Hello,

We sell household appliances under our own name and have them made under contract. For next year we want a robot vacuum cleaner that also damp-mops, with a dock that charges it and empties its dust. Our buyers have pets and work all day, and emptying a small bin every evening is what they complain about. We plan 40,000 sets a year.

The robot has to pass under furniture 95 mm off the floor and be no more than 400 mm across, bristles aside. It must cross 15 mm door sills and find its way in an unlit flat. We need room for 0.4 litres of dust and 0.3 litres of water, 2.5 hours of cleaning per charge, and a full battery again within 6 hours.

The dock stands in hallways: at most 450 mm high, 320 mm wide and 450 mm deep without the robot. A home gives about 50 ml of dust a day, and nobody should have to deal with it more than once a month. Emptying may be heard, but should stay under 80 dB(A) at one metre. Owners must be able to clear hair from the main brush without tools.

The dock runs on 230 V and may draw 1,000 W at most. It has to take the mains lead we already stock, which ends in an IEC 60320 C17 connector, and the set must pass IEC 60335-2-2. Robot and dock together should stay under 10 kg, so that one person can carry the carton.

Our aim is 120 euros per set ex works, dock included. Where that is at odds with a nice extra, drop the extra. Processes and suppliers are up to you.

Kind regards,
Product management, floor care

## Design

**What the brief demands in numbers**

- Full robot: 3.81 kg budget + 0.35 kg water + 0.15 kg dust = 4.31 kg, or 42 N, nearly all on two wheels.
- Sill: a 35 mm radius wheel on a 15 mm edge has a lever of √(35² − 20²) = 28.7 mm. With 21 N on it, it needs 0.60 N m.
- Dust: 30 days × 50 ml = 1.5 litres in the dock.
- Blocked suction in the dock: I allow 20 kPa.

**1. Keep the laser scanner under the lid line**

An unlit flat rules out a camera alone, so I buy a turning laser scanner. In the usual turret it looks over the deck. Its 11 mm window then starts at the 84 mm top, and the head ends at 84 + 5.5 + 8.5 = 98 mm, before any cap. That fails the 95 mm limit. I sink the head and let it look forward through an infrared-clear band in the bumper. The robot is 85 mm high. The price is a blind rear: from the scanner the band opens about 200 degrees, less the shadows of two screw posts, so the robot must turn to see behind itself.

**2. Put dust near the axle, water behind, steel in front**

The bin sits directly behind the roller, so the dirt's way is short. The tank fills the tail, above the mop. Full, it pulls the nose up with 0.35 kg × 125 mm = 44 kg mm. Three 3 mm steel plates over the caster, 0.25 kg at 130 mm ahead, give back 32 kg mm. I estimate the centre of mass about 8 mm ahead of the axle, to be tested. More ballast would eat into the 10 kg.

**3. Wheels that drop after the floor**

Rigid wheels would lose grip when the belly rides on a sill. Each gear case is therefore a swing arm, pivoted 70 mm ahead of the axle. Its 23 degrees let the wheel drop 28 mm. A spring of about 16 N acts 39.5 mm above the pivot: 16 × 39.5 / 70 = 9 N at the tyre.

- Three 12:48 stages give 64:1, so 5,300 rpm becomes 83 rpm, or 0.30 m/s.
- The motor gives 3.5 W / 555 rad/s = 6.3 mN m. Times 64 that is 0.40 N m without losses; I rate the wheel at 0.22 N m, with 0.8 N m peak.
- The ramp's front slope is 13 degrees: 42 × sin 13° = 9.5 N, against 2 × 0.22 / 0.035 = 12.6 N rated.
- The output runs in a 685 ball bearing and in the cover.
- At peak the last mesh carries 0.8 / 0.0144 = 56 N. On 5.6 mm of face that is about 55 MPa at the tooth root, close to acetal's limit.

Brushless hub motors would be quieter, but the price aim decides for brushed motors and moulded acetal gears. Both wheels use the same gears, and the roller's motor takes the same pinion.

**4. A roller that floats and comes out by hand**

A 9 W motor drives the roller at 7,800 / 6 = 1,300 rpm. Its housing swings on saddles 48 mm ahead of the roller and rides on skids, 2 mm down and 5 mm up. A rubber sleeve keeps the air joint closed over that float. The guard clips on, and the drive socket flares, so the roller tilts out without tools.

**5. Empty through the bin's floor**

Sucking the dust back through the roller would drag hair through the brush and against the inlet flap. Instead a 22 × 37 mm port in the bin's floor has a sprung flap on the outside. The robot's own fan pulls it shut. The dock opens it against 16 N mm at about 16 / (814 mm² × 17 mm) = 1.2 kPa.

**6. Stack the dock, and park the nose under the motor**

Side by side, bag chamber (178 mm), riser (38 mm) and motor pot (128 mm) need 344 mm before any shell, over the 320 mm limit; with the bag turned end-on, the tower would be at least 185 mm deep instead of 154. One behind the other they make the dock about 490 mm deep, over the 450 mm limit. So the bag stands over the motor, and the robot's nose drives into a recess below. The tower is 154 mm deep and 395.5 mm high.

The duct under the ramp is 12 mm high where it leaves the port and 60 to 64 mm wide, some 760 mm². The narrowest bore above it, 30.0 mm, has 707 mm², so no place throttles much more than another. The duct's floor is a clear hatch, because this is where a blockage would sit.

**7. Contain noise and fire**

The motor stands in rubber cups in a glass-filled pot, inside a sound box, inside the tower: three walls round all but its top. The exhaust turns down and back before it leaves. Pot, box, tower shells, bag chamber, riser, base and duct are flame-retardant grades.

**8. Find the dock and charge**

Four infrared beacons guide the robot; rails catch its tyres, and chocks stop them. Sprung bronze contacts meet the belly on a slope of about 26 degrees, so the robot rides up them. The 24 V, 1.5 A module feeds a charger of 16.8 V and 1.3 A: 5.2 Ah / 1.3 A = 4 hours plus the taper.

**9. Mop without a drive**

A lifting mop needs a motor and linkage, and the price aim rules it out. The plate hangs on magnets and pegs, and a small pump wets the cloth. The owner pulls it off before carpets are cleaned.

**Making**

- Shells, ducts, bin and tank: injection moulding in ABS, PC or PC-ABS, which 40,000 a year pays for. It asks for even walls (about 2.2 mm robot, 3.5 mm dock), 0.6 degrees of draft on most faces, and slides only for what lies across the pull.
- Gear cases in PA6, gears in acetal, gated near the axis to keep the teeth round.
- Riser and roller core: sawn from extrusions, which saves two long moulds.
- Seals: pressed EPDM (silicone for the tank's plug), or foam cut on steel-rule dies.
- Motor pinion: hobbed brass. Axle: cold-headed steel. Counterweights: stamped.
- Bought: motors, blower, scanner, pump, 14.4 V 5.2 Ah pack, power module, 2-litre bag, pleated and mesh filters, switches, bearings and screws.

**Leads and hoses**

- The wheel motor sits beside the arm's pivot, so its lead moves only about 7 mm.
- The roller's lead has a slack loop to the floating housing.
- Two in-line plugs on the riser part the tower's leads from the base's, all but the mains inlet's.
- The water hose runs from the tank's coupling through the pump to the mop's trough.

**Assembly**

1. Dock: weld the duct to the base, then fit hatch, power module, liner with board, and riser.
2. Lower the tower with its sound box; fit apron and ramp, then pot and motor.
3. Set on the upper shell; the bag chamber's flange clamps it. Add bag and lid.
4. Robot: sensors, caster and weights, wheel arms and hoods, roller deck.
5. Pump, fan and ducts, main board, scanner; then bin, top shell and bumper.
6. Battery, bottom cover, mop, side brush and tank.

**Service**

- By hand: bin, filters, roller, tank, mop and bag.
- With a screwdriver: battery, side brush and duct hatch.

**Check against the brief**

- Height 95 mm: met, 85 mm. Width 400 mm: met, about 355 mm over the tank.
- Dock: met, 395.5 high, 282 wide over the ramp, 392 deep over the mains inlet.
- Mass 10 kg: met on the 8.81 kg budget; to be weighed.
- Dust 0.4 l: met, about 0.48 l inside the bin. Water 0.3 l: met, about 0.35 l brim-full.
- Once a month: met by volume, the bag's inside is 101 × 155 × 109 mm = 1.7 l against 1.5 l; suction with a nearly full bag is to be tested.
- 2.5 hours: to be tested. 75 Wh allow 30 W on average; with all drives at full rating it falls short. The controller therefore throttles the fan until the average stays within 27 W, which keeps a tenth of the charge for the way home; whether the run time is then reached, and enough suction left for pet hair, has to be tested before release.
- 6 hours' charge: met by calculation. Even if the taper begins at 85 %, it is 3.4 hours plus about 1.5 while the current falls to a tenth, 4.9 in all.
- Sill 15 mm: to be tested. The bumper's edge is 19 mm up, its guide screws' heads 15.6 mm, and the peak torque suffices. But the side brush's hub hangs 6 mm over the floor and relies on the caster to lift it, and grip on a smooth edge is open. Square on, both wheels would need a friction of 28.7 / 20 = 1.4, more than rubber gives; at a slant the free wheel would only turn the robot square to the sill. The tyres' 2 mm deep grooves must therefore hook the edge; if they slip in the test, they have to be made deeper, for which the 5 mm tyre has room.
- Unlit flat: to be tested; the blind rear is the weak spot.
- Brush without tools: met, four clips and no screw hold the guard.
- 230 V: met, motor and power module are both built for it. 1,000 W: met by calculation, 950 + 36 / 0.85 = 992 W at most; the 0.85 is my estimate, but 36 / 50 = 0.72 would still do. A tolerance on top of the motor's rating could use up the 8 W that are left, so the motor is ordered with 950 W as its upper limit, tolerance included, which may cost some suction in emptying.
- C17 lead: met by a C18 inlet.
- 80 dB(A): to be tested.
- IEC 60335-2-2: to be tested. The mains plug sits on the riser, and the bag chamber stands over the motor; plain ABS could fail the glow-wire test in both places. Riser and bag chamber are therefore made of the tower shells' flame-retardant PC-ABS, which is dearer and 397 cm³ × 0.15 g/cm³ = 60 g heavier; the glow-wire test must still clear both. The apron, which holds the 24 V contacts, is still plain ABS and needs the same grade unless it passes too.
- 120 euros: not costed; a priced parts list is needed before moulds are ordered. Brushed motors, shared gears, sawn extrusions and the undriven mop serve it.
- Other weak spots: peak load on the last gear mesh, and a mop that cannot lift over carpet. Each sill puts 55 × 0.60 / 0.8 = 41 MPa on the mesh, so its fatigue life has to be worked out, and the 5.6 mm face widened if that is too short. Carpets must be fenced off in the robot's map while the mop is on.

design.py (build123d, millimetres) builds the pieces and their assembly, and ends with product, the parts list, where each made piece names the folder of its shop programs. Its other words: bodies: what moves as one, the first standing still; joins: how the copies of a body hold; joints: a tree, each at 0 in the pose drawn; stops: copies that meet at the end of a range; couples: gears, screws, belts and cables; springs: their two ends; cables: drawn only; order: each copy with the way it comes from, and how far; show: about six seconds of the product at work; bends: pressed aside as the other moves; limbs: a latch, tab or flap that bends as part of its piece; yearly: how many are made in a year; spec: the ratings, loads, sizes and flows of such a product; drives: what moves each axis; tools: tool points with their payload. Part 1 of 5:

FILE: design.py
"""Robot vacuum and mop, parked nose first in its emptying dock.

The robot's pieces stand on the robot's own floor: x forward, y to its left, the origin between the wheels.
Pieces of a gearbox have their axes along z. The dock's pieces stand on the room's floor.
"""
import math
from functools import cache

from build123d import *


# ---------------------------------------------------------------- mouldings and screws
WALL, THIN, THICK = 2.2, 1.8, 3.5  # robot shells, gear cases and bin, dock shells
DRAFT = 0.6
LEAN = math.tan(math.radians(DRAFT))
SIDES = (1, -1)  # left, right
# Thread-forming screws by size: pilot hole, clearance hole, boss
FIXING = {2.2: (1.7, 2.5, 5.0), 2.9: (2.3, 3.2, 6.0), 3.5: (2.8, 3.9, 7.0)}
WASHER_T = 0.5

# ---------------------------------------------------------------- robot: the skin
R, SKIRT, DECK, TOP, HEIGHT = 177.5, 19, 81, 84, 85
DECK_UNDER, DECK_R, LID_R, LID_SEAM, LID_UNDER = 79, 160, 165, 45, 81.5
SHELL_END, BUMPER_END, STRIP_TOP = -23, -14, 25
BAND_ANGLE, BAND_SLANT, BAND_LOW = 70, 11, 61  # the scanner's window in the bumper
EYE_ANGLE, EYE_Z = -78.5, (34, 65)  # the wall sensor's window
GRILLE_ROWS, GRILLE_LOW, GRILLE_RISE, GRILLE_PITCH, GRILLE_SLOT = 15, 26, 3.25, 2.3, 1.6
SCANNER_X, CAP_R, RING_R = 100, 35.5, 43
KEY_Y, KEY_LENGTH, KEY_WIDTH, KEY_STROKE, KEY_SEAT = 57, 26, 7, 0.3, 76.5
KEY_PLAY = 0.2  # it keeps the panel from pressing the switch
HINGE, HINGE_Y, HINGE_WIDTH, HINGE_RADII, LID_OPEN = (55, 75), 98, 10, (18, 24), 92
HINGE_PIN, HINGE_TOE = 5, (27, 1.5)  # length of a pin; reach of the toe, and its height over the pivot when it meets the shell
HINGE_TONGUE = -19.5  # from the pivot; it locates the hinge's weld on the lid
PANEL_SCREWS, PANEL_SEAT = [(x, s * y) for x, y in ((62, 128), (132, 58)) for s in SIDES], 75.3
SERVICE_X, SERVICE_Y = 32, 13  # the holes in the deck: Wi-Fi light on the left, reset key on the right
SERVICE_BOARD, SERVICE_SCREWS, SERVICE_SEAT = (14, 54), [(0, s * 22.5) for s in SIDES], 73

# ---------------------------------------------------------------- robot: chassis
BELLY, FLOOR, LEDGE, LEDGE_TOP, SHELF = 12, 15, 21.3, 23.5, 36
TUB_X, TUB_R, FRONT_WALL, TANK_BAY, REAR_WALL_R = -5, 170.5, 56, -81, 156
TOWERS, TOWER_TOP = [(x, s * y) for x, y in ((104, 84), (-66, 122), (-130, 62)) for s in SIDES], 62
COVER_SCREWS, COVER_UNDER = [(x, s * y) for x, y in ((118, 22), (28, 98.5), (-54, 109)) for s in SIDES], 9.2
TAIL_SCREWS, TAIL_END, TAIL_RIBS = [(-75.5, s * y) for y in (28, 72) for s in SIDES], -134, [s * y for y in (7, 22, 34, 46) for s in SIDES]  # the cover's tail carries the tank
BATTERY_X, BATTERY, BATTERY_ROOF = 91, (38, 143, 37), 52.7  # two 65 mm cells end to end, and a 10 mm cap with the protection board and the socket
BATTERY_PLUG, BATTERY_PLUG_EAR = (BATTERY_X, 66, 16, 6), (77, 66)  # place and size; the pack plugs in as it is pushed home
BAY_Y = 91  # half width of the roller's bay
BOARD_Z, BOARD_T, BOARD_SCREWS = 41, 1.6, [(x, s * y) for x, y in ((122, 80), (143.5, 38)) for s in SIDES]
# The main board's sockets: x, y and number of pins
PLUGS = {"battery": (127, 63.5, 5), "pads": (121, 42.5, 2), "left wheel": (126, 71, 6), "right wheel": (126, -71, 6), "left sensors": (128, 49.5, 8), "right sensors": (128, -49.5, 8),
         "fan": (124, 56.5, 4), "speaker": (121, 93, 2), "pump": (137.5, 71, 2), "roller": (142, 49.5, 2), "scanner": (124, -56.5, 4), "service": (143.5, -49.5, 4), "side brush": (137, -63.5, 2)}
HOMING_EYES, HOMING_LAMP, HOMING_Z = [(151, s * 8) for s in SIDES], (153, 20), 63.5  # they look over the chassis' wall, through the scanner's window
SCANNER_SCREWS, SCANNER_SEAT = [(x, s * y) for x, y in ((78, 38), (106, 43)) for s in SIDES], 59
# Cliff sensors, at the rim ahead of the caster and outside the wheels: x, y and the way of the ear
CLIFFS, CLIFF_EAR, CLIFF_SEAT = [(x, s * y, s * a) for x, y, a in ((154, 31, -79), (22, 159.3, 180)) for s in SIDES], 12, 31
PAD_X, PAD_Y, PAD_WIDTH, PAD_UNDER, PAD_SEAT = 129.5, 35, 12, 11.3, 21
BUMPER_TRAVEL, BUMPER_BOSS_R, BUMPER_BOSSES = 3.5, 173.2, (-52, -31, -10, 10, 31, 52)
# The bumper floats on four pins in diamond windows: a hit on one side moves it along one diagonal, and only that side's vane enters its barrier
GUIDES, GUIDE_D, GUIDE_PLAY = [(x, s * y) for x, y in ((145.5, 67), (-3, 164)) for s in SIDES], 4.8, (0, 0, 0.7, 0.7)
DIAGONAL, GUIDE_WASHER = BUMPER_TRAVEL / math.sqrt(2), (3.2, 12, 0.8)
BARRIER, BARRIER_ANGLE, BARRIER_GAP, BARRIER_EAR, BARRIER_SEAT = (145.5, 51), 135, 5, 11, 29
VANE = (-DIAGONAL / 2, -3.2, 1.4, 4)  # at rest, from the middle of the left barrier: place and size
LEAF_ANGLE, LEAF_R = 41, 163.5
WALL_SENSOR, SPEAKER, SENSOR_SEAT = (47, -158.5), (-60, 138), 34
SPEAKER_CONE = (SPEAKER[0] - 2, 49, 22)  # x, z and diameter

# ---------------------------------------------------------------- robot: wheels and gears
WHEEL_R, WHEEL_WIDTH, TYRE_T, TREADS = 35, 17, 5, 24
MODULE, PINION, GEAR, SHIFT, BACKLASH, FACE = 0.6, 12, 48, 0.3, 0.1, 4
MESH = MODULE * (PINION + GEAR) / 2
CASE_Y, CASE_R, CASE_FRONT, CASE_DEPTH = 130.5, 17.2, 63.5, 17.4
GEAR_LEVELS, PINION_LEVEL, PINION_WIDTH, PINION_BORE, LONG_PINION = (2.4, 6.9, 11.4), 2.2, 4.5, 2, 6.2
PIVOT, HORN, ARM_DROP = (70, -6.5), (60, 33), 23  # from the axle
GUSSET, GUSSET_DEPTH = [(CASE_FRONT - 1, PIVOT[1] - 1), (PIVOT[0], PIVOT[1] - 1), (PIVOT[0] + 3, PIVOT[1] + 2.3), (CASE_FRONT - 1, 10.5)], 12  # it ties the pivot's boss to the case
GUSSET_CORE = [(CASE_FRONT + 0.05, PIVOT[1] + 1), (PIVOT[0] + 2, PIVOT[1] + 1), (CASE_FRONT + 0.05, 6.3)]
PIN_FLOOR = 0.9  # under the gears' pins, which blind holes hold at both ends
CASE_SCREWS, WHEEL_MOTOR_PITCH = [(-19, 0), (58.5, 12.2), (58.5, -12.2)], 17
HOOD_X, HOOD_Y, HOOD_FOOT, HOOD_STEP = (-40.2, 39.5), (108.5, 154.7), 29, 55.5
HOOD_SCREWS, SPRING_POST, POST_TOP = [(-44.5, 117), (-44.5, 146), (-15, 158.5)], (-30, 141), 70
DROP_SWITCH, SWITCH_SEAT = (22, 149), 60
# Its hooks bear 95.5 apart, where it pulls 16 N: 9 N at the tyre, against 12 N of the robot with an empty tank. Drawn between the posts
WHEEL_SPRING = dict(wire=0.9, outer=8.5, active_coils=45, free_length=55, fitted_length=84.5, ends="hooks")
CASTER_X, CASTER_R, CASTER_TRAIL, CASTER_WIDTH, CASTER_TOP = 136, 11, 6, 16, 34
CASTER_ROOF, CASTER_HUB, CASTER_RECESS = 28.5, 10, 7.8  # the stem's washer turns in the hub's recess
# A stack of steel plates on the caster's housing keeps the nose down against a full tank
WEIGHT_PLATES, WEIGHT_T, WEIGHT_REAR, WEIGHT_SCREWS = 3, 3, 117, [(130, s * 24) for s in SIDES]
WEIGHT_TOP = CASTER_ROOF + WEIGHT_PLATES * WEIGHT_T

# ---------------------------------------------------------------- robot: brushes
ROLLER_X, ROLLER_R, ROLLER_END, ROLLER_LENGTH = 14, 19.5, 69.6, 152
SWEEP = 0.5  # by which the floor bends blades and bristles
CORE_R, CORE_BORE, T_SLOT, BLADE_TIP = 11, 9, (6.4, 8.6, 2.6, 1.2), 1  # slot: floor, roof, half widths of head and neck
HOUSING_Y, HOUSING_R, HOUSING_RIM, GUARD_UNDER = (-88.5, 75), 23.5, 5.6, 3.8
FLOAT_X, FLOAT_SADDLES, FLOAT = 62, (-55, 20), (-2.5, 6)  # the housing rides on its skids: the roller follows the floor 2 down and 5 up
HOUSING_LUGS, GUARD_HOOKS, GUARD_SKIDS = (-26, 38), (-50, 50), (-25, 25)
ROLLER_TEETH, ROLLER_DRIVE_ANGLE, ROLLER_CASE_DEPTH, ROLLER_MOTOR_PITCH = (30, 45), 30, 11.2, 16
ROLLER_MESH = MODULE * sum(ROLLER_TEETH) / 2
SIDE_BRUSH, TUFT_ANGLE, TUFT_R, TUFTS = (88, -122), -101.5, 65, 3
BRUSH_EARS, BRUSH_SEAT = [(104, -121.7), (78, -104)], 31

# ---------------------------------------------------------------- robot: bin, air and water
BIN_X, BIN_Y, BIN_UNDER, BIN_TOP = (-77.5, 7.5), 100.5, 39.2, 78.8
NECK_SLOPE, WELL_SLOPE, SEAT_SLOPE, BIN_SLOPE = 39, 51.4, 54.5, 56.5  # 45 degree faces, by their height over x = 0
INLET, OUTLET = (-7, 5, -35, 35), (33, 91, 46, 74)
PORT, CHUTE = (-52, -30, -82.5, -45.5), (-56, -17.5, -90, -38)
MOUTH, COLLAR_LAND, COLLAR_UNDER = (CHUTE[0], -30, *CHUTE[2:]), 5.5, 3.5  # the dock's seal meets the middle of the land round the chute's mouth
FLAP, FLAP_OPEN, PORT_Y = (-24, 36.5), 65, (PORT[2] + PORT[3]) / 2
FLAP_PLAN, FLAP_GASKET, FLAP_GAP = (-30.5, -3, -21.3, 21.3), 1.5, 1  # from its shaft; the gasket is squeezed to the gap
INLET_FLAP, INLET_FLAP_OPEN = (20.5, 74, 0.8), 45
FILTER_Y, FILTER_X, FILTER_LAYERS, FILTER_HIGH = (23, 98), -72.5, (11, 4, 1.5), 37.75
HANDLE, HANDLE_Y, HANDLE_FLOOR, HANDLE_PIN, HANDLE_UP = (-50.4, 78.8), 40, 77.4, 2.8, 98
LID_HOOK_X, LID_HOOK, LID_CATCH, HOOK_WINDOW, FOAM_OVERSIZE = -35, (18, 26), 12, (14, 12), 1  # a finger frees each hook through its window with 8 N
GASKET_T, GASKET_GAP, OUTLET_GASKET, FAN_SEAL = 2, 1.4, ((2, 4.5), (1, 0.5)), (46, 32)  # edges as corner radius and offset; diameters
INLET_GASKET, SEAL_SQUEEZE, SLEEVE_SQUEEZE = ((-8, 9, -35, 35), ((3, 3.5), (1, 0))), 0.5, 2
FAN, FAN_Z, FAN_EARS, FAN_SEAT = (-119, -8), 50.5, [(-142.5, 25.5), (-133, -46.5)], 62
INLET_EARS, EXHAUST_EARS, DUCT_SEAT = [(-92, 99), (-121, 38)], [(-119.5, -72), (-119.5, -86)], 44
TANK_FRONT, TANK_TOP, TANK_HALF, TANK_LID, HUMP_R = -83, 74, (150, 140), 31.9, 157.5
TANK_SEAM = ((-139, 29), (-146.5, 59))
LATCH_Y, LATCH_FLOOR, LATCH_STROKE, LATCH_POSTS, LATCH_EAR = 22, 53, 2, [(-166, s * 28) for s in SIDES], 67
LATCH_SPRING = dict(wire=0.5, outer=7.6, active_coils=3, free_length=8, fitted_length=6, ends="closed")
FILLER, WATER_Z, NOZZLE = (-157, 56), 18, (-73, -14)
PUMP, PUMP_EARS, PUMP_SEAT = (-45, 35), [(-59, 25), (-31, 25)], 27
MOP_R, MOP_FRONT, MOP_UNDER, CLOTH_T, CLOTH_FRONT = 122, -62, 3.3, 4, -73
MOP_MAGNETS, MOP_MAGNET, MOP_MAGNET_Z, MOP_PEGS = [(-88, s * 58) for s in SIDES], (6, 3), 7.7, [(-104, s * 14.5) for s in SIDES]  # the mop pulls off by hand
TROUGH_END, TROUGH_TOP, DRIPS = -78, 6.6, [(-75.5, y) for y in range(-80, 81, 16)]

# ---------------------------------------------------------------- dock
RAMP_PITCH, RAMP_RISE = 4, 21  # the robot's floor: nose up, and its height under the wheels
ON_RAMP = Pos(0, 0, RAMP_RISE) * Rot(0, -RAMP_PITCH, 0)
TOWER_X, TOWER_Y, TOWER_CORNER, TOWER_DRAFT = (118.5, 272.5), 137, 27, 0.52
FOOT_T, BASE_TOP, SEAM, RIM, DOCK_TOP = 1, 4, 233, 394, 395.5
RECESS_X, RECESS_TOP, APRON_END, RAMP_END, RAMP_KNEE, RAMP_TIP, RAMP_Y = 187, 146, 172, 109, -62, -117, 141
# Rails inside the tyres funnel the robot in, and each tyre comes to rest between a low hump and two chocks
TYRE_Y, RAIL_PLAY, RAIL_HIGH, RAIL_X, RAIL_FUNNEL = CASE_Y - 1 - WHEEL_WIDTH / 2, 0.8, 4, (-60, -22, 14), 11.5
CHOCK, HUMP = (29, 5.5), (15, 1.2)  # slope and height
WINDOW_Y, WINDOW_Z, LIGHT = 123, (55, 95), (27, 5.5)
RAMP_SCREWS, APRON_SCREWS = [(x, y) for x in (0, 85) for y in (-115, 0, 115)], [(135, -112), (135, 112), (150, 0)]
BASE_SEAT, BACK_SCREWS, BACK_SCREW_Z = 6, (-70, 0, 70), 8
FEET = [(x, s * 115) for x in (-35, 160, 250) for s in SIDES]
CONTACT_X, CONTACT_Z = 164, 21
RISER, RISER_D, SPIGOT_D, SPIGOT_BORE, ELBOW_Z, ELBOW_R = (212, -102), (34, 38), 34.2, 30.4, 345, 24
RISER_TOP, PLUG_Z, PLUG_SIZE = ELBOW_Z - ELBOW_R - 2, 250, (10, 10, 28)  # two in-line plugs stand on the riser above the deck
DUCT_TOP, DUCT_Y, OVER_DUCT = 27, (-98, -30), 2  # the ramp is thinned over the duct, which is 12 high or more inside
HATCH_SCREWS, HATCH_SEAT = [(-15, -105, 90), (112, -105, 90), (241, -102, 180), (175, -41, -90), (70, -41, -90), (-35, -23, -90)], 3.6  # x, y and the way of the lug
HATCH_BOSS, HATCH_PLAY = 8.8, 0.45  # the play round its edge, its bosses and its screws takes up the scatter of two long mouldings
TOWER_POSTS, POST_SEAT = [(222, 100), (222, -52)], 46  # they tie the base to the sound box, and so to the tower
CHAMBER, CHAMBER_FLOOR, CHAMBER_FLANGE, CHAMBER_MOUTH = (133, 250, -62, 116), 263.5, 378, 389
INNER_WALL, LINER_T = 3.2, 3  # bag chamber, motor pot and sound box; recess liner
CHAMBER_SCREWS = [(146, -46), (236, -40), (146, 102), (236, 102)]
DOCK_HINGE, DOCK_HINGE_Y, DOCK_LID_OPEN = (255.5, 389), 90, 95
TURBINE, TURBINE_TOP, POT_R, POT_FLOOR, POT_EARS = (196, 25), 256, 61, 152.5, (90, 225, 285)
SOUND_BOX, BOX_STEP, BOX_FLOOR, BOX_EARS = (128, 265, -76, 116), (212, 147.5), 58, [(146, -83), (248, -83), (196, 122.5)]
LID_GASKET, MOTOR_FILTER, EXHAUST_FILTER = (6, 4.5), (91, 5), (114.6, 6, 44.4)  # across, thick, and a hole
MOTOR_LEAD, LEAD_SLOT = 320, 3.8  # angle and width of the slot by which the motor's lead leaves its pot
BAG_SWITCH, BAG_SWITCH_EAR, BAG_SWITCH_SEAT = (198, -55.7), (186, -55.7), 253.5  # under the bag's collar
LID_NOTCH = (172, 208, 383)  # for a finger, in the rim on the left: its ends and its floor
MAGNETS, MAGNET, MAGNET_Z = [(163, s * 120.7) for s in SIDES], (6, 5), 386.6  # they hold the lid down on its gasket
LINER_FEET, LINER_SEAT = [(198, 70), (198, -66)], 35
SUPPLY, SUPPLY_EARS, SUPPLY_SEAT = (233, 25), (-37, 87), 13
DOCK_BOARD_X, DOCK_BOARD_Z, DOCK_BOARD_SCREWS = 204, 75, [(s * 45, z) for z in (-27, 27) for s in SIDES]
DOCK_BOARD, DOCK_PLUGS = (100, 64), {"supply": (0, 4), "contacts": (22, 2), "signals": (-22, 4)}  # y and number of pins
# Beacons: y of each LED and of the edges of its slit. The inner beams overlap by 2 degrees each way, in the lane to the contacts
BEACONS, BEACON_Z, BEACON_HOOD = ((3, 2.6, 6), (17, 19, 27)), 12, (58, 10, 12)
BEACON_SCREWS = [(s * 10, BEACON_Z) for s in SIDES]
MAINS_INLET, INLET_CUT_OUT = (94.5, 28), (27.4, 19.8)  # IEC 60320 C18

# Strip pieces: the middle line as (along, up), thickness, width, bend radius; the hole lies at the origin
PAD_STRIP = ([(-3.5, 0.25), (5, 0.25), (5, PAD_UNDER + 0.25 - PAD_SEAT), (18, PAD_UNDER + 0.25 - PAD_SEAT)], 0.5, PAD_WIDTH, 0.5)
LEAF_STRIP = ([(-4, 0.15), (9, 0.15), (16, -21), (13.6, -25)], 0.3, 7, 1.2)
# The contact doubles back, so that the robot's belly runs up a shallow slope toward its free end
CONTACT_STRIP = ([(-4, -0.2), (5, -0.2), (46, 2), (46, 15), (36, 20.7), (30, 6)], 0.4, 8, 1.0)
STRIP_HOLE = 3.2


# ================================================================ sketches and features
END = Plane.YZ  # sketch in y and z; its depth runs along x
SIDE = Plane.XZ  # sketch in x and z; its depth runs along -y


def outline(*corners, r=0):
    """A sketch of straight sides. A corner is (x, y), rounded by r, or (x, y, radius)."""
    points = [Vector(c[0], c[1]) for c in corners]
    arcs = []
    for k, corner in enumerate(corners):
        at, radius = points[k], corner[2] if len(corner) > 2 else r
        back, on = (points[k - 1] - at).normalized(), (points[(k + 1) % len(points)] - at).normalized()
        half = math.radians(back.get_angle(on)) / 2
        reach = radius / math.tan(half)
        middle = at + (back + on).normalized() * (radius / math.sin(half) - radius) if radius else at
        arcs.append((at + back * reach, middle, at + on * reach))
    edges = []
    for arc, following in zip(arcs, arcs[1:] + arcs[:1]):
        if (arc[0] - arc[2]).length > 1e-5:
            edges.append(Edge.make_three_point_arc(*arc))
        if (arc[2] - following[0]).length > 1e-5:
            edges.append(Edge.make_line(arc[2], following[0]))
    return Face(Wire(edges))


def oblong(x0, x1, y0, y1, r=0, grow=0):
    (x0, x1), (y0, y1) = sorted((x0, x1)), sorted((y0, y1))
    return outline((x0 - grow, y0 - grow), (x1 + grow, y0 - grow), (x1 + grow, y1 + grow), (x0 - grow, y1 + grow), r=r)


def tile(x, y, length, width, r=0):
    return oblong(x - length / 2, x + length / 2, y - width / 2, y + width / 2, r)


def disc(x, y, d):
    return Face(Wire.make_circle(d / 2, Plane((x, y, 0))))


def discs(places, d):
    return [disc(p[0], p[1], d) for p in places]


def polar(r, angle, about=(0, 0)):
    return about[0] + r * math.cos(math.radians(angle)), about[1] + r * math.sin(math.radians(angle))


def sector(r0, r1, a0, a1, about=(0, 0)):
    outer, inner = ([polar(r, a, about) for a in (a0, (a0 + a1) / 2, a1)] for r in (r1, r0))
    return Face(Wire([Edge.make_three_point_arc(*outer), Edge.make_line(outer[2], inner[2]), Edge.make_three_point_arc(*inner[::-1]), Edge.make_line(inner[0], outer[0])]))


def belt(*circles):
    """The sketch that a band round these circles (x, y, r) encloses; they are listed anticlockwise."""
    runs = []
    for a, b in zip(circles, circles[1:] + circles[:1]):
        out = math.degrees(math.atan2(b[1] - a[1], b[0] - a[0]) - math.acos((a[2] - b[2]) / math.dist(a[:2], b[:2])))
        runs.append((out, polar(a[2], out, a), polar(b[2], out, b)))
    edges = []
    for k, (out, start, end) in enumerate(runs):
        before = runs[k - 1]
        middle = polar(circles[k][2], before[0] + (out - before[0]) % 360 / 2, circles[k])
        edges += [Edge.make_three_point_arc(before[2], middle, start), Edge.make_line(start, end)]
    return Face(Wire(edges))


def teeth(count, shift=0.0, gap_first=False):
    """Involute teeth at 20 degrees, with a tooth on +x, or a gap."""
    pressure, pitch = math.radians(20), MODULE * count / 2
    base, tip, root = pitch * math.cos(pressure), pitch + MODULE * (1 + shift), pitch - MODULE * (1.25 - shift)
    thick = MODULE * (math.pi / 2 + 2 * shift * math.tan(pressure)) - BACKLASH / 2

    def half(r):
        roll = math.acos(min(base / r, 1))
        return math.degrees(thick / (2 * pitch) + math.tan(pressure) - pressure - math.tan(roll) + roll)

    start = max(base, root)
    edges = []
    for k in range(count):
        middle = 360 * (k + 0.5 * gap_first) / count
        rising, falling = ([polar(r, middle + s * half(r)) for r in (start, (start + tip) / 2, tip)] for s in (-1, 1))
        feet = polar(root, middle - half(root)), polar(root, middle + half(root)), polar(root, middle + 360 / count - half(root))
        edges += [Edge.make_three_point_arc(*rising), Edge.make_line(rising[2], falling[2]), Edge.make_three_point_arc(*falling[::-1]), Edge.make_line(*feet[1:])]
        if start > root:
            edges += [Edge.make_line(feet[0], rising[0]), Edge.make_line(falling[0], feet[1])]
    return Face(Wire(edges))


def prism(sketch, z0, z1, draft=DRAFT, on=Plane.XY):
    """The sketch extruded from z0 to z1 along the normal of a plane; it narrows from z0 by the draft."""
    solid = Solid.extrude(Pos(0, 0, z0) * sketch.face(), (0, 0, z1 - z0))
    if draft:
        sides = [f for f in solid.faces() if f.bounding_box().size.Z > 1e-3]
        solid = solid.draft(sides, Plane((0, 0, z0), z_dir=(0, 0, z1 - z0)), draft)
    return solid if on == Plane.XY else Location(on) * solid


def barrel(sketch, z0, widest, z1):
    """A prism that is drafted both ways from its parting."""
    return prism(sketch, widest, z0) + prism(sketch, widest, z1)


def across(sketch, y0=-250, y1=250):
    """A sketch in x and z, extruded along y."""
    return prism(sketch, -y0, -y1, 0, SIDE)


def along(sketch, x0, x1, draft=0):
    """A sketch in y and z, extruded along x."""
    return prism(sketch, x0, x1, draft, END)


def turned(*profile, at=(0, 0)):
    """A profile of (radius, z), revolved about an upright axis."""
    return Pos(*at) * Solid.revolve(SIDE * outline(*profile), 360, Axis.Z)


def beneath(height):
    """All that lies under a 45 degree face which rises toward +x."""
    return across(outline((-100, height - 100), (100, height - 100), (100, height + 100)))


def several(things):
    return list(things) if isinstance(things, (list, tuple)) else [things]


def pad(sketches, z0, z1, draft=DRAFT, on=Plane.XY):
    add([prism(s, z0, z1, draft, on) for s in several(sketches)])


def pocket(sketches, z0, z1, draft=DRAFT, on=Plane.XY):
    cut([prism(s, z0, z1, draft, on) for s in several(sketches)])


def cut(tools):
    add(tools, mode=Mode.SUBTRACT)


def trim(tool):
    add(tool, mode=Mode.INTERSECT)


def holes(places, d, z0, z1, on=Plane.XY):
    pocket(discs(places, d), z0, z1, 0, on)


def waisted(place, d, z0, waist, z1):
    """A bore whose two pins meet at its narrowest."""
    cut(turned((0, z0), *[(d / 2 + LEAN * abs(z - waist), z) for z in (z0, waist, z1)], (0, z1), at=place))


def bosses(places, root, top, size=2.9, on=Plane.XY):
    pad(discs(places, FIXING[size][2] + 2 * LEAN * abs(top - root)), root, top, on=on)


def pilots(places, top, bottom, size=2.9, on=Plane.XY):
    """Cored holes for thread-forming screws, each with a lead-in."""
    r, way = FIXING[size][0] / 2, math.copysign(1, bottom - top)
    profile = (0, top - way * 0.1), (r + 0.4, top - way * 0.1), (r, top + way * 0.3), (r - LEAN * abs(bottom - top), bottom), (0, bottom)
    cut([Location(on) * turned(*profile, at=p[:2]) for p in places])


def mirrored(places):
    return [(p[0], s * p[1]) for s in SIDES for p in places]


def bent_strip(path, t, width, radius):
    """Strip that is bent along a path, with a screw hole at the origin."""
    points = [Vector(p) for p in path]
    ways = [(b - a).normalized() for a, b in zip(points, points[1:])]
    faces = {1: [], -1: []}
    for k, at in enumerate(points):
        before, after = ways[max(k - 1, 0)], ways[min(k, len(ways) - 1)]
        mitre = Vector(-before.Y - after.Y, before.X + after.X) / (1 + before.dot(after))
        turn = before.cross(after).Z
        for s, corners in faces.items():
            corner = at + mitre * (s * t / 2)
            corners.append((corner.X, corner.Y, 0 if abs(turn) < 1e-9 else radius + t * (s * turn < 0)))
    with BuildPart() as part:
        add(across(outline(*faces[1], *faces[-1][::-1]), -width / 2, width / 2))
        holes([(0, 0)], STRIP_HOLE, -1, 1)
    return part.part


def coil_spring(outer, wire, fitted_length, **_):
    with BuildPart() as part:
        pad(disc(0, 0, outer), 0, fitted_length, 0)
        holes([(0, 0)], outer - 2 * wire, 0, fitted_length)
    return part.part


# ================================================================ robot: the skin
def skin_r(z, inset=0):
    return R - inset - (z - SKIRT) * LEAN


def rim(low, inner_r):
    """The section that shell and bumper share: the wall, its crest, and the deck inside the crest."""
    crest = skin_r(TOP)
    return turned((skin_r(low), low), (crest, TOP, 2), (crest - 3.5, TOP, 1), (crest - 7.3, DECK), (inner_r, DECK), (inner_r, DECK_UNDER),
                  (crest - 6.6, DECK_UNDER), (crest - 3.6, TOP - 2.6), (skin_r(TOP - 2.6, WALL), TOP - 2.6), (skin_r(low, WALL), low))


def inside_wall(inset=WALL):
    return turned((0, 0), (skin_r(0, inset), 0), (skin_r(HEIGHT + 5, inset), HEIGHT + 5), (0, HEIGHT + 5))


def tank_way(gap):
    """The way by which the tank slides out of the shell."""
    low, high = (half + gap for half in TANK_HALF)
    low += (SKIRT - 5) * (TANK_HALF[0] - TANK_HALF[1]) / (TANK_TOP - SKIRT)
    return along(outline((-low, 5), (low, 5), (high, TANK_TOP + gap, 5), (-high, TANK_TOP + gap, 5)), -200, -60)


def grille_slots(side):
    """Staggered slots that shorten toward both ends of the panel. On the left there are only those before the speaker"""
    slots = []
    for row in range(GRILLE_ROWS):
        z = GRILLE_LOW + row * GRILLE_RISE
        first, last = 99.5 + GRILLE_PITCH / 2 * (row % 2), 120.5 + row / 3
        for k in range(int((last - first) / GRILLE_PITCH) + 1):
            angle = first + k * GRILLE_PITCH
            x, y = polar(R, angle)
            half = (min(4.8, 2.4 + 0.9 * (angle - 99.5), 2.4 + 0.5 * (last - angle)) * y / R - GRILLE_SLOT) / 2
            ends = [polar(GRILLE_SLOT / 2 / math.cos(math.pi / 8), a, (x + s * half, z)) for s in SIDES for a in (22.5 - 90 * s + 45 * n for n in range(4))]  # round ends
            if side < 0 or math.dist((x, z), SPEAKER_CONE[:2]) < SPEAKER_CONE[2] / 2 + 1:
                slots.append(across(outline(*ends), side * (y - 6), side * (y + 3)))
    return slots


def service_ears():
    return [(SERVICE_X + x, y) for x, y in SERVICE_SCREWS]


def make_top_shell():
    with BuildPart() as part:
        add(rim(SKIRT, 0))
        pocket(oblong(SHELL_END - 0.6, 200, -200, 200) - disc(0, 0, 2 * DECK_R), HEIGHT, SKIRT - 1)
        cut(tank_way(0.3))
        # finger scoop for the bin's catch, then the bin's opening
        scoop = outline((0, -23), (18, -12, 2), (18, 12, 2), (0, 23))
        pad(outline((0, -25), (19.8, -13, 3), (19.8, 13, 3), (0, 25)), DECK_UNDER, 76.7, 0)
        pocket(scoop, DECK + 1, 78.5)
        pocket(oblong(BIN_X[0] + 0.5, BIN_X[1], -BIN_Y, BIN_Y, 4.3, grow=0.8), DECK + 1, 76)
        pad(oblong(TANK_BAY + 0.2, BIN_X[0] - 1.6, OUTLET[0] + 0.3, OUTLET[1] - 0.3), DECK_UNDER, OUTLET[3])  # it closes the well's slot, between its gaskets
        holes(mirrored([(SERVICE_X, SERVICE_Y)]), 2, DECK, DECK_UNDER)
        bosses(service_ears(), DECK_UNDER, SERVICE_SEAT, 2.2)
        pilots(service_ears(), SERVICE_SEAT, DECK_UNDER + 0.3, 2.2)
        # slots and saddles of the lid's hinges
        pad([tile(HINGE[0], s * HINGE_Y, 9, HINGE_WIDTH + 2 * HINGE_PIN, 1) for s in SIDES], DECK_UNDER, HINGE[1] - 4.2)
        pocket([tile(44.5, s * HINGE_Y, 32, HINGE_WIDTH + 1) for s in SIDES], DECK + 1, 70)
        pad([oblong(24, HINGE[0] - HINGE_RADII[1] - 0.3, s * (HINGE_Y - 9), s * (HINGE_Y + 9)) for s in SIDES], DECK_UNDER, HINGE[1] + HINGE_TOE[1], 0)  # stops of their toes
        saddle = outline((HINGE[0] - 2.15, HINGE[1] - 2.15, 2.1), (HINGE[0] + 2.15, HINGE[1] - 2.15, 2.1), (HINGE[0] + 2.25, DECK + 1), (HINGE[0] - 2.25, DECK + 1))
        half = HINGE_WIDTH / 2 + HINGE_PIN + 0.5
        cut([across(saddle, s * HINGE_Y - half, s * HINGE_Y + half) for s in SIDES])
        # room for the scanner, the keys and the panel's bosses
        pad([tile(SCANNER_X, s * KEY_Y, 15, 21, 2) for s in SIDES] + discs(PANEL_SCREWS, 9.2), DECK_UNDER, KEY_SEAT - THIN)
        pocket([tile(SCANNER_X, s * KEY_Y, 11.4, 17.4, 0.5) for s in SIDES], DECK + 1, KEY_SEAT)
        pocket(discs(PANEL_SCREWS, 5.6), DECK + 1, PANEL_SEAT + 1.7)
        pocket(discs(PANEL_SCREWS, 12), PANEL_SEAT, PANEL_SEAT - 1, 0)
        holes(PANEL_SCREWS, FIXING[2.2][1], DECK, PANEL_SEAT)
        holes([(SCANNER_X, s * (KEY_Y + 6)) for s in SIDES], 3, DECK, KEY_SEAT - 3)
        holes([(SCANNER_X, 0)], 2 * RING_R + 6.6, DECK, DECK_UNDER)
        bosses(TOWERS, DECK_UNDER, TOWER_TOP)
        pilots(TOWERS, TOWER_TOP, DECK_UNDER)
        cut(grille_slots(-1) + grille_slots(1))
    return part.part


def board_corners(length, width):
    return [(a * length / 2, b * width / 2) for a, b in ((-1, -1), (1, -1), (1, 1), (-1, 1))]


def make_service_board():
    with BuildPart() as part:
        pad(outline(*board_corners(*SERVICE_BOARD)), 0, BOARD_T, 0)
        holes(SERVICE_SCREWS, FIXING[2.2][1], 0, BOARD_T)
    return part.part


def make_top_lid():
    with BuildPart() as part:
        add(turned((0, LID_UNDER), (LID_R - 15, LID_UNDER), (LID_R - 14.5, LID_UNDER + 0.3), (LID_R, LID_UNDER + 0.3), (LID_R, TOP, 1.2), (0, TOP)))
        # the front edge is bevelled to swing over the panel
        cut(across(outline((LID_SEAM + 1.5, TOP + 2), (LID_SEAM - 3, TOP - 4), (200, TOP - 4), (200, TOP + 2))))
        pad(discs([(-145, 0), (-60, 130), (-60, -130)], 5), LID_UNDER, DECK, 0)
        pad([tile(HINGE[0] + HINGE_TONGUE, s * HINGE_Y, 1.9, HINGE_WIDTH) for s in SIDES], LID_UNDER, LID_UNDER - 0.75, 0)
    return part.part


def make_lid_hinge():
    """A ribbed swan neck about its pivot, with the pivot's axis along z."""
    inner, outer = HINGE_RADII
    foot, half = LID_UNDER - HINGE[1], HINGE_WIDTH / 2
    with BuildPart() as part:
        toe = Rot(0, 0, LID_OPEN) * oblong(-HINGE_TOE[0], -inner - 1, -3.5, HINGE_TOE[1])
        neck = sector(inner, outer, 150, 283) + toe + Rot(0, 0, 264) * oblong(-2.2, outer - 1, -2.2, 2.2, 2.1) + oblong(-25.5, -14, foot - 1.6, foot)
        add(barrel(neck - oblong(-40, 0, foot, 30) - tile(HINGE_TONGUE, foot, 2, 1.6), -half, 0, half))
        cells = [sector(inner + 1.4, outer - 1.4, a, a + 16) for a in range(170, 255, 20)] + [sector(inner + 1.4, outer - 0.4, 270, 279)]
        for s in SIDES:
            pocket(cells, s * half, s * 0.8)
        add(barrel(disc(0, 0, 4.1), -half - HINGE_PIN, 0, half + HINGE_PIN))
    return part.part


def make_front_panel():
    under = TOP - WALL
    with BuildPart() as part:
        add(turned((0, under), (LID_R, under), (LID_R, TOP, 1.2), (0, TOP)))
        pocket(oblong(-200, LID_SEAM + 0.4, -200, 200), under, TOP, 0)
        cut(across(outline((SCANNER_X, TOP - 0.25), (SCANNER_X + 0.5, TOP + 0.25), (SCANNER_X - 0.5, TOP + 0.25))))  # style line through the keys
        holes([(SCANNER_X, 0)], 2 * RING_R + 0.2, under, TOP)
        pocket([tile(SCANNER_X, s * (KEY_Y - 1), KEY_WIDTH + 0.4, KEY_LENGTH + 2.4, 2.7) for s in SIDES], under, TOP, 0)
        # fingers that close the hinges' saddles
        pad([tile(HINGE[0], s * HINGE_Y + k * (HINGE_WIDTH + HINGE_PIN + 0.6) / 2, 3.9, HINGE_PIN - 0.8) for s in SIDES for k in SIDES], under, HINGE[1] + 2.15)
        bosses(PANEL_SCREWS, under, PANEL_SEAT + 1.7, 2.2)
        pilots(PANEL_SCREWS, PANEL_SEAT + 1.7, under + 0.7, 2.2)
    return part.part


def make_scanner_cap():
    """The low cap and the dished ring round it."""
    under = TOP - WALL
    with BuildPart() as part:
        add(turned((0, HEIGHT), (CAP_R, HEIGHT, 0.6), (CAP_R + 0.1, 81.6), (CAP_R + 1.5, 81.6), (RING_R - 0.6, TOP), (RING_R, TOP), (RING_R, under), (RING_R + 3, under),
                   (RING_R + 3, under - 1.4), (RING_R - 3, under - 1.4), (CAP_R + 1.8, 79.8), (CAP_R - 1.8, 79.8), (CAP_R - 1.9, HEIGHT - 2), (0, HEIGHT - 2)))
        pocket([oblong(-4.5, 4.5, s * (RING_R + 0.1), s * (RING_R + 4)) for s in SIDES], under - 1.4, under, 0)  # room for the keys
    return part.part


def make_key():
    """About the middle of its switch's seat."""
    under = TOP - WALL - KEY_SEAT - KEY_PLAY
    with BuildPart() as part:
        pad(tile(0, 0, 10.8, 16.8, 0.5), under - 1.2, under, 0)
        pad(tile(0, 0, KEY_WIDTH, KEY_LENGTH, 2.5), under, TOP + 0.6 - KEY_SEAT, 0)
    return part.part


def radial(angle):
    """An upright sketch plane whose depth runs out from the robot's middle at this angle."""
    return Plane((0, 0, 0), x_dir=(*polar(1, angle + 90), 0), z_dir=(*polar(1, angle), 0))


def band(gap=0.0):
    """The scanner's opening round the front of the bumper."""
    ends = [prism(outline((s * (BAND_SLANT + 0.2 - gap), HEIGHT + 5), (s * (BAND_SLANT - gap), DECK_UNDER), (s * -(BAND_SLANT + gap), BAND_LOW, 9), (s * -300, BAND_LOW), (s * -300, HEIGHT + 5)),
                  -300, 300, 0, radial(s * BAND_ANGLE)) for s in SIDES]
    return ends[0] & ends[1]


def eye(grow=0.0):
    low, high = EYE_Z
    return outline((-14 - grow, low - grow), (14 + grow, low - grow), (9.5 + grow, high + grow), (-9.5 - grow, high + grow), r=4 + grow)


def eye_opening():
    return prism(eye(), R - 2, R - 3.6, 15, radial(EYE_ANGLE)) + prism(eye(), R - 2, R + 1, -53, radial(EYE_ANGLE))


def bumper_bosses():
    return [polar(BUMPER_BOSS_R, a) for a in BUMPER_BOSSES]


def bumper_columns(side):
    return [Rot(0, 0, a) * tile(BUMPER_BOSS_R, 0, side, side) for a in BUMPER_BOSSES]


def make_bumper():
    with BuildPart() as part:
        add(rim(STRIP_TOP, LID_R - 0.5))
        trim(prism(oblong(BUMPER_END, 200, -200, 200), STRIP_TOP - 1, HEIGHT))
        cut(band())
        # screw columns, cored from above through the band
        pad(bumper_columns(5.8), BAND_LOW, STRIP_TOP)
        pocket(bumper_columns(3.4), BAND_LOW, STRIP_TOP + 6)
        pilots(bumper_bosses(), STRIP_TOP, STRIP_TOP + 6.1, 2.2)
        cut(eye_opening())
    return part.part


def make_bumper_rail():
    with BuildPart() as part:
        add(rim(DECK_UNDER - 1, LID_R - 0.5))
        trim(band(0.02))
        pocket(disc(0, 0, 400), DECK_UNDER, 0, 0)
    return part.part


def make_scanner_window():
    with BuildPart() as part:
        add(turned((skin_r(BAND_LOW, 0.3), BAND_LOW), (skin_r(DECK_UNDER, 0.3), DECK_UNDER), (skin_r(DECK_UNDER, 2.8), DECK_UNDER), (skin_r(BAND_LOW, 3.2), BAND_LOW)))
        trim(band(0.02))
    return part.part


def make_side_window():
    """Its outward axis is z."""
    with BuildPart() as part:
        pad(eye(-0.02), R - 2, R - 3.6, 15)
        pad(eye(-0.02), R - 2, R, 0)
        trim(Location(radial(EYE_ANGLE)).inverse() * (inside_wall(1.2) - inside_wall(3)))
    return part.part


def on_barrier(side):
    """The middle of a light barrier; its x runs along the beam, toward the ear."""
    return Pos(BARRIER[0], side * BARRIER[1]) * Rot(0, 0, side * BARRIER_ANGLE)


def on_cliff(x, y, angle):
    return Pos(x, y) * Rot(0, 0, angle)


def guide_window(x, y, play):
    """At rest the pin lies in its rear corner."""
    r = GUIDE_D / 2 + play
    return Pos(x + BUMPER_TRAVEL / 2, y) * Rot(0, 0, 45) * tile(0, 0, DIAGONAL + 2 * r, DIAGONAL + 2 * r, r - 0.01)


def make_bumper_strip():
    """It holds the bumper under the chassis' ledge, and carries the guide windows and the vanes."""
    flange, (u, v, thick, long) = LEDGE - 0.3, VANE
    with BuildPart() as part:
        add(turned((R - 2.3, flange), (R - 2.2, STRIP_TOP), (R - 0.3, STRIP_TOP), (R, STRIP_TOP - 0.4), (R + 0.1, SKIRT, 0.6), (R - 2.3, SKIRT)))
        # flange, tabs, windows and vanes
        pad(disc(0, 0, 2 * R - 4) - disc(-4, 0, 331), SKIRT, flange, 0)
        tabs = [tile(x + 4, y, 18, 16, 6) for x, y in GUIDES] + [oblong(x - 0.5, x + 13, y - 4.5, y + 4.5, 2) for x, y in mirrored([BARRIER])]
        pad(tabs, SKIRT, flange, 0)
        trim(prism(oblong(BUMPER_END, 200, -200, 200), SKIRT, HEIGHT))
        pocket([guide_window(*pin, play) for pin, play in zip(GUIDES, GUIDE_PLAY)], SKIRT, flange, 0)
        pocket([oblong(52, 70, s * 140, s * 154) for s in SIDES], SKIRT, flange, 0)  # room for the swing arms
        pocket([on_cliff(*place) * tile(0, 0, 21, 14, 2) for place in CLIFFS], SKIRT, flange, 0)  # the cliff sensors' view
        pad([on_barrier(s) * tile(u, s * v, thick, long) for s in SIDES], flange, BARRIER_SEAT + 2)
        pad(discs(bumper_bosses(), 6.8), SKIRT, STRIP_TOP)
        pocket(discs(bumper_bosses(), 4.6), SKIRT, STRIP_TOP - 1.6)
        holes(bumper_bosses(), FIXING[2.2][1], SKIRT, STRIP_TOP)
    return part.part


def make_bumper_spring():
    return bent_strip(*LEAF_STRIP)


# ================================================================ robot: tank and mop
def tank_seam(lift=0.0, low=None):
    """All that lies under the weld between the tank's halves."""
    (x0, z0), (x1, z1) = TANK_SEAM
    return across(outline((-200, 0), (0, 0), (0, low or z0), (x0 + lift * 0.6, low or z0, 8 - lift), (x1 + lift * 0.8, z1 + lift, 8 + lift), (-200, z1 + lift)))


def tank_skin():
    round_body = turned((0, BELLY), (140, BELLY, 3), (150, SKIRT, 3), (R - 0.2, SKIRT), (R + 0.3, SKIRT + 0.8), (R + 0.26, 22.4), (skin_r(23), 23), (skin_r(TANK_TOP), TANK_TOP), (0, TANK_TOP))
    return round_body & tank_way(0) & barrel(oblong(-200, TANK_FRONT, -200, 200), 0, SKIRT + 0.8, HEIGHT)


def latch_cup():
    return prism(oblong(-190, -150, -LATCH_Y - 2, LATCH_Y + 2), TANK_SEAM[1][1] + 2, LATCH_FLOOR - 2)


def valve_seat():
    return along(disc(0, WATER_Z, 5.06), TANK_FRONT - 4, TANK_FRONT + 1)


def make_tank_base():
    with BuildPart() as part:
        add(tank_skin())
        trim(tank_seam())
        room = turned((0, BELLY + 2), (139.4, BELLY + 2), (149.4, SKIRT + 2), (R - 2.6, SKIRT + 2), (R - 2.6 + 50 * LEAN, SKIRT + 52), (0, SKIRT + 52))
        cut([room & prism(oblong(-200, TANK_FRONT - 1.6, -146.5, 146.5), TANK_TOP, 0), latch_cup()])
        cut(valve_seat())
    return part.part


def make_tank_top():
    roof = TANK_SEAM[1][1] + 2
    with BuildPart() as part:
        add(tank_skin())
        inner = prism(disc(0, 0, 2 * HUMP_R + 4.8), TANK_TOP, TANK_SEAM[0][1])
        cut(tank_seam() - inner - latch_cup())
        pocket(disc(0, 0, 2 * R - 4.6) & oblong(-200, TANK_FRONT - 2.2, -145.5, 145.5), TANK_SEAM[0][1] - 1, TANK_LID)
        pocket(disc(0, 0, 2 * HUMP_R + 0.8), TANK_TOP + 1, TANK_LID + THIN)
        cut(prism(disc(0, 0, 2 * R - 4.8), TANK_TOP + 1, TANK_LID) - tank_seam(2, TANK_LID + THIN))
        pocket(oblong(-190, -150, -LATCH_Y, LATCH_Y) - disc(0, 0, 2 * HUMP_R + 4.6), TANK_TOP + 1, LATCH_FLOOR)
        # posts of the latch and the filler hole
        pad(discs(LATCH_POSTS, 5.1), roof, LATCH_EAR + 2)
        pilots(LATCH_POSTS, LATCH_EAR + 2, roof)
        holes([FILLER], 9, roof - 3, roof + 1)
    return part.part


def make_tank_latch():
    """A thumb bar; its two cheeks hook behind the shell's wall."""
    low, half = LATCH_FLOOR + LATCH_STROKE, LATCH_Y - 0.5
    with BuildPart() as part:
        plan = lambda inset: (oblong(-190, -150, inset - half, half - inset) & disc(0, 0, 2 * (R - 0.6 - inset))) - disc(0, 0, 2 * (HUMP_R + 3 + inset))
        add(barrel(plan(0), low, LATCH_EAR, TANK_TOP + 1.8))
        pocket([oblong(-190, -150, 1.7 - half, half - 1.7), oblong(-190, -172.8, -30, 30)], TANK_TOP + 2, low + 6)
        cut(across(outline((-171, TANK_TOP + 1.8), (-158, TANK_TOP - 3.5), (-158, HEIGHT), (-171, HEIGHT))))  # lead-in
        pocket(plan(1.6), low, low + 4.2)
        pad([outline((x - 4.5, s * (half - 1)), (x + 4.5, s * (half - 1)), (x + 4.5, y + s * 4.5, 4.4), (x - 4.5, y + s * 4.5, 4.4)) for s, (x, y) in zip(SIDES, LATCH_POSTS)], LATCH_EAR, LATCH_EAR + 2, 0)
        holes(LATCH_POSTS, 5.4, LATCH_EAR, LATCH_EAR + 2)
    return part.part


def make_latch_spring():
    return coil_spring(**LATCH_SPRING)

def make_filler_plug():
    with BuildPart() as part:
        add(turned((0, 2), (6.5, 2, 0.8), (6.5, 0), (4.75, 0), (4.75, -3.2), (4, -4.5), (2.8, -4.5), (2.8, 0), (0, 0)))
        pad(tile(0, 0, 1.6, 8, 0.7), 2, 7, 0)
        holes([(1.8, 0)], 0.6, 0, 2)  # the tank's vent
    return part.part


def mop_outline(inset=0.0):
    return disc(0, 0, 2 * (MOP_R - inset)) & oblong(-200, MOP_FRONT - inset, inset - 95, 95 - inset)


def make_mop_plate():
    """Its front is a ramp that shields the cloth's edge; a trough behind that leads the water to a row of holes"""
    floor, toe = MOP_UNDER + THIN, MOP_UNDER - THIN
    with BuildPart() as part:
        pad(mop_outline(), COVER_UNDER, toe)
        trim(across(outline((MOP_FRONT, COVER_UNDER), (CLOTH_FRONT + 1.5, toe), (CLOTH_FRONT + 0.2, toe), (CLOTH_FRONT + 0.2, MOP_UNDER), (-200, MOP_UNDER), (-200, COVER_UNDER))))
        pad([Rot(0, 0, s * 138) * oblong(MOP_R - 1, MOP_R + 8, -9, 9, 3) for s in SIDES], MOP_UNDER, floor, 0)  # finger tabs
        cut(prism(mop_outline(THIN), COVER_UNDER, floor) & across(outline((MOP_FRONT - 2.9, COVER_UNDER), (CLOTH_FRONT + 3, floor), (-200, floor), (-200, COVER_UNDER))))
        pad(oblong(TROUGH_END - 1.2, TROUGH_END, -92, 92), floor, TROUGH_TOP, 0)
        holes(DRIPS, 1.3, MOP_UNDER, floor)
        pad(discs(MOP_MAGNETS, MOP_MAGNET[0] + 2.6), floor, MOP_MAGNET_Z, 0)
        holes(MOP_MAGNETS, MOP_MAGNET[0] + 0.05, MOP_MAGNET_Z, MOP_MAGNET_Z - MOP_MAGNET[1])
        add([turned((0, floor), (2.1, floor), (2, BELLY - 1.2), (1.3, BELLY - 0.4), (0, BELLY - 0.4), at=peg) for peg in MOP_PEGS])
        pocket(discs(MOP_PEGS, 1.8), MOP_UNDER, COVER_UNDER - 1)
    return part.part


def mop_cloth_corners():
    half = 91
    return [(CLOTH_FRONT, -half, 3), (CLOTH_FRONT, half, 3), (-81, half, 6), (2 - MOP_R, 42, 50), (2 - MOP_R, -42, 50), (-81, -half, 6)]


def make_mop_cloth():
    # it reaches under the wheels' floor, so that it presses
    with BuildPart() as part:
        pad(outline(*mop_cloth_corners()), 0, CLOTH_T, 0)
    return part.part


# ================================================================ robot: chassis
def pivot_at():
    return PIVOT[0], WHEEL_R + PIVOT[1]


def pivot_bore(side):
    return across(disc(*pivot_at(), 3.96), side * 112, side * 175)


def coupling_bore():
    return along(disc(0, WATER_Z, 7), TANK_BAY - 1, TANK_BAY + 4)


def battery_plug_outline(gap=0.0):
    x, y, length, width = BATTERY_PLUG
    return tile(x, y, length + 2 * gap, width + 2 * gap, 0.5)


def cliff_ears():
    return [polar(CLIFF_EAR, a, (x, y)) for x, y, a in CLIFFS]


def pad_ears():
    return mirrored([(PAD_X - 11.5, PAD_Y)])


def barrier_ears():
    return mirrored([polar(BARRIER_EAR, BARRIER_ANGLE, BARRIER)])


def leaf_ears():
    return [polar(LEAF_R, s * LEAF_ANGLE, (TUB_X, 0)) for s in SIDES]
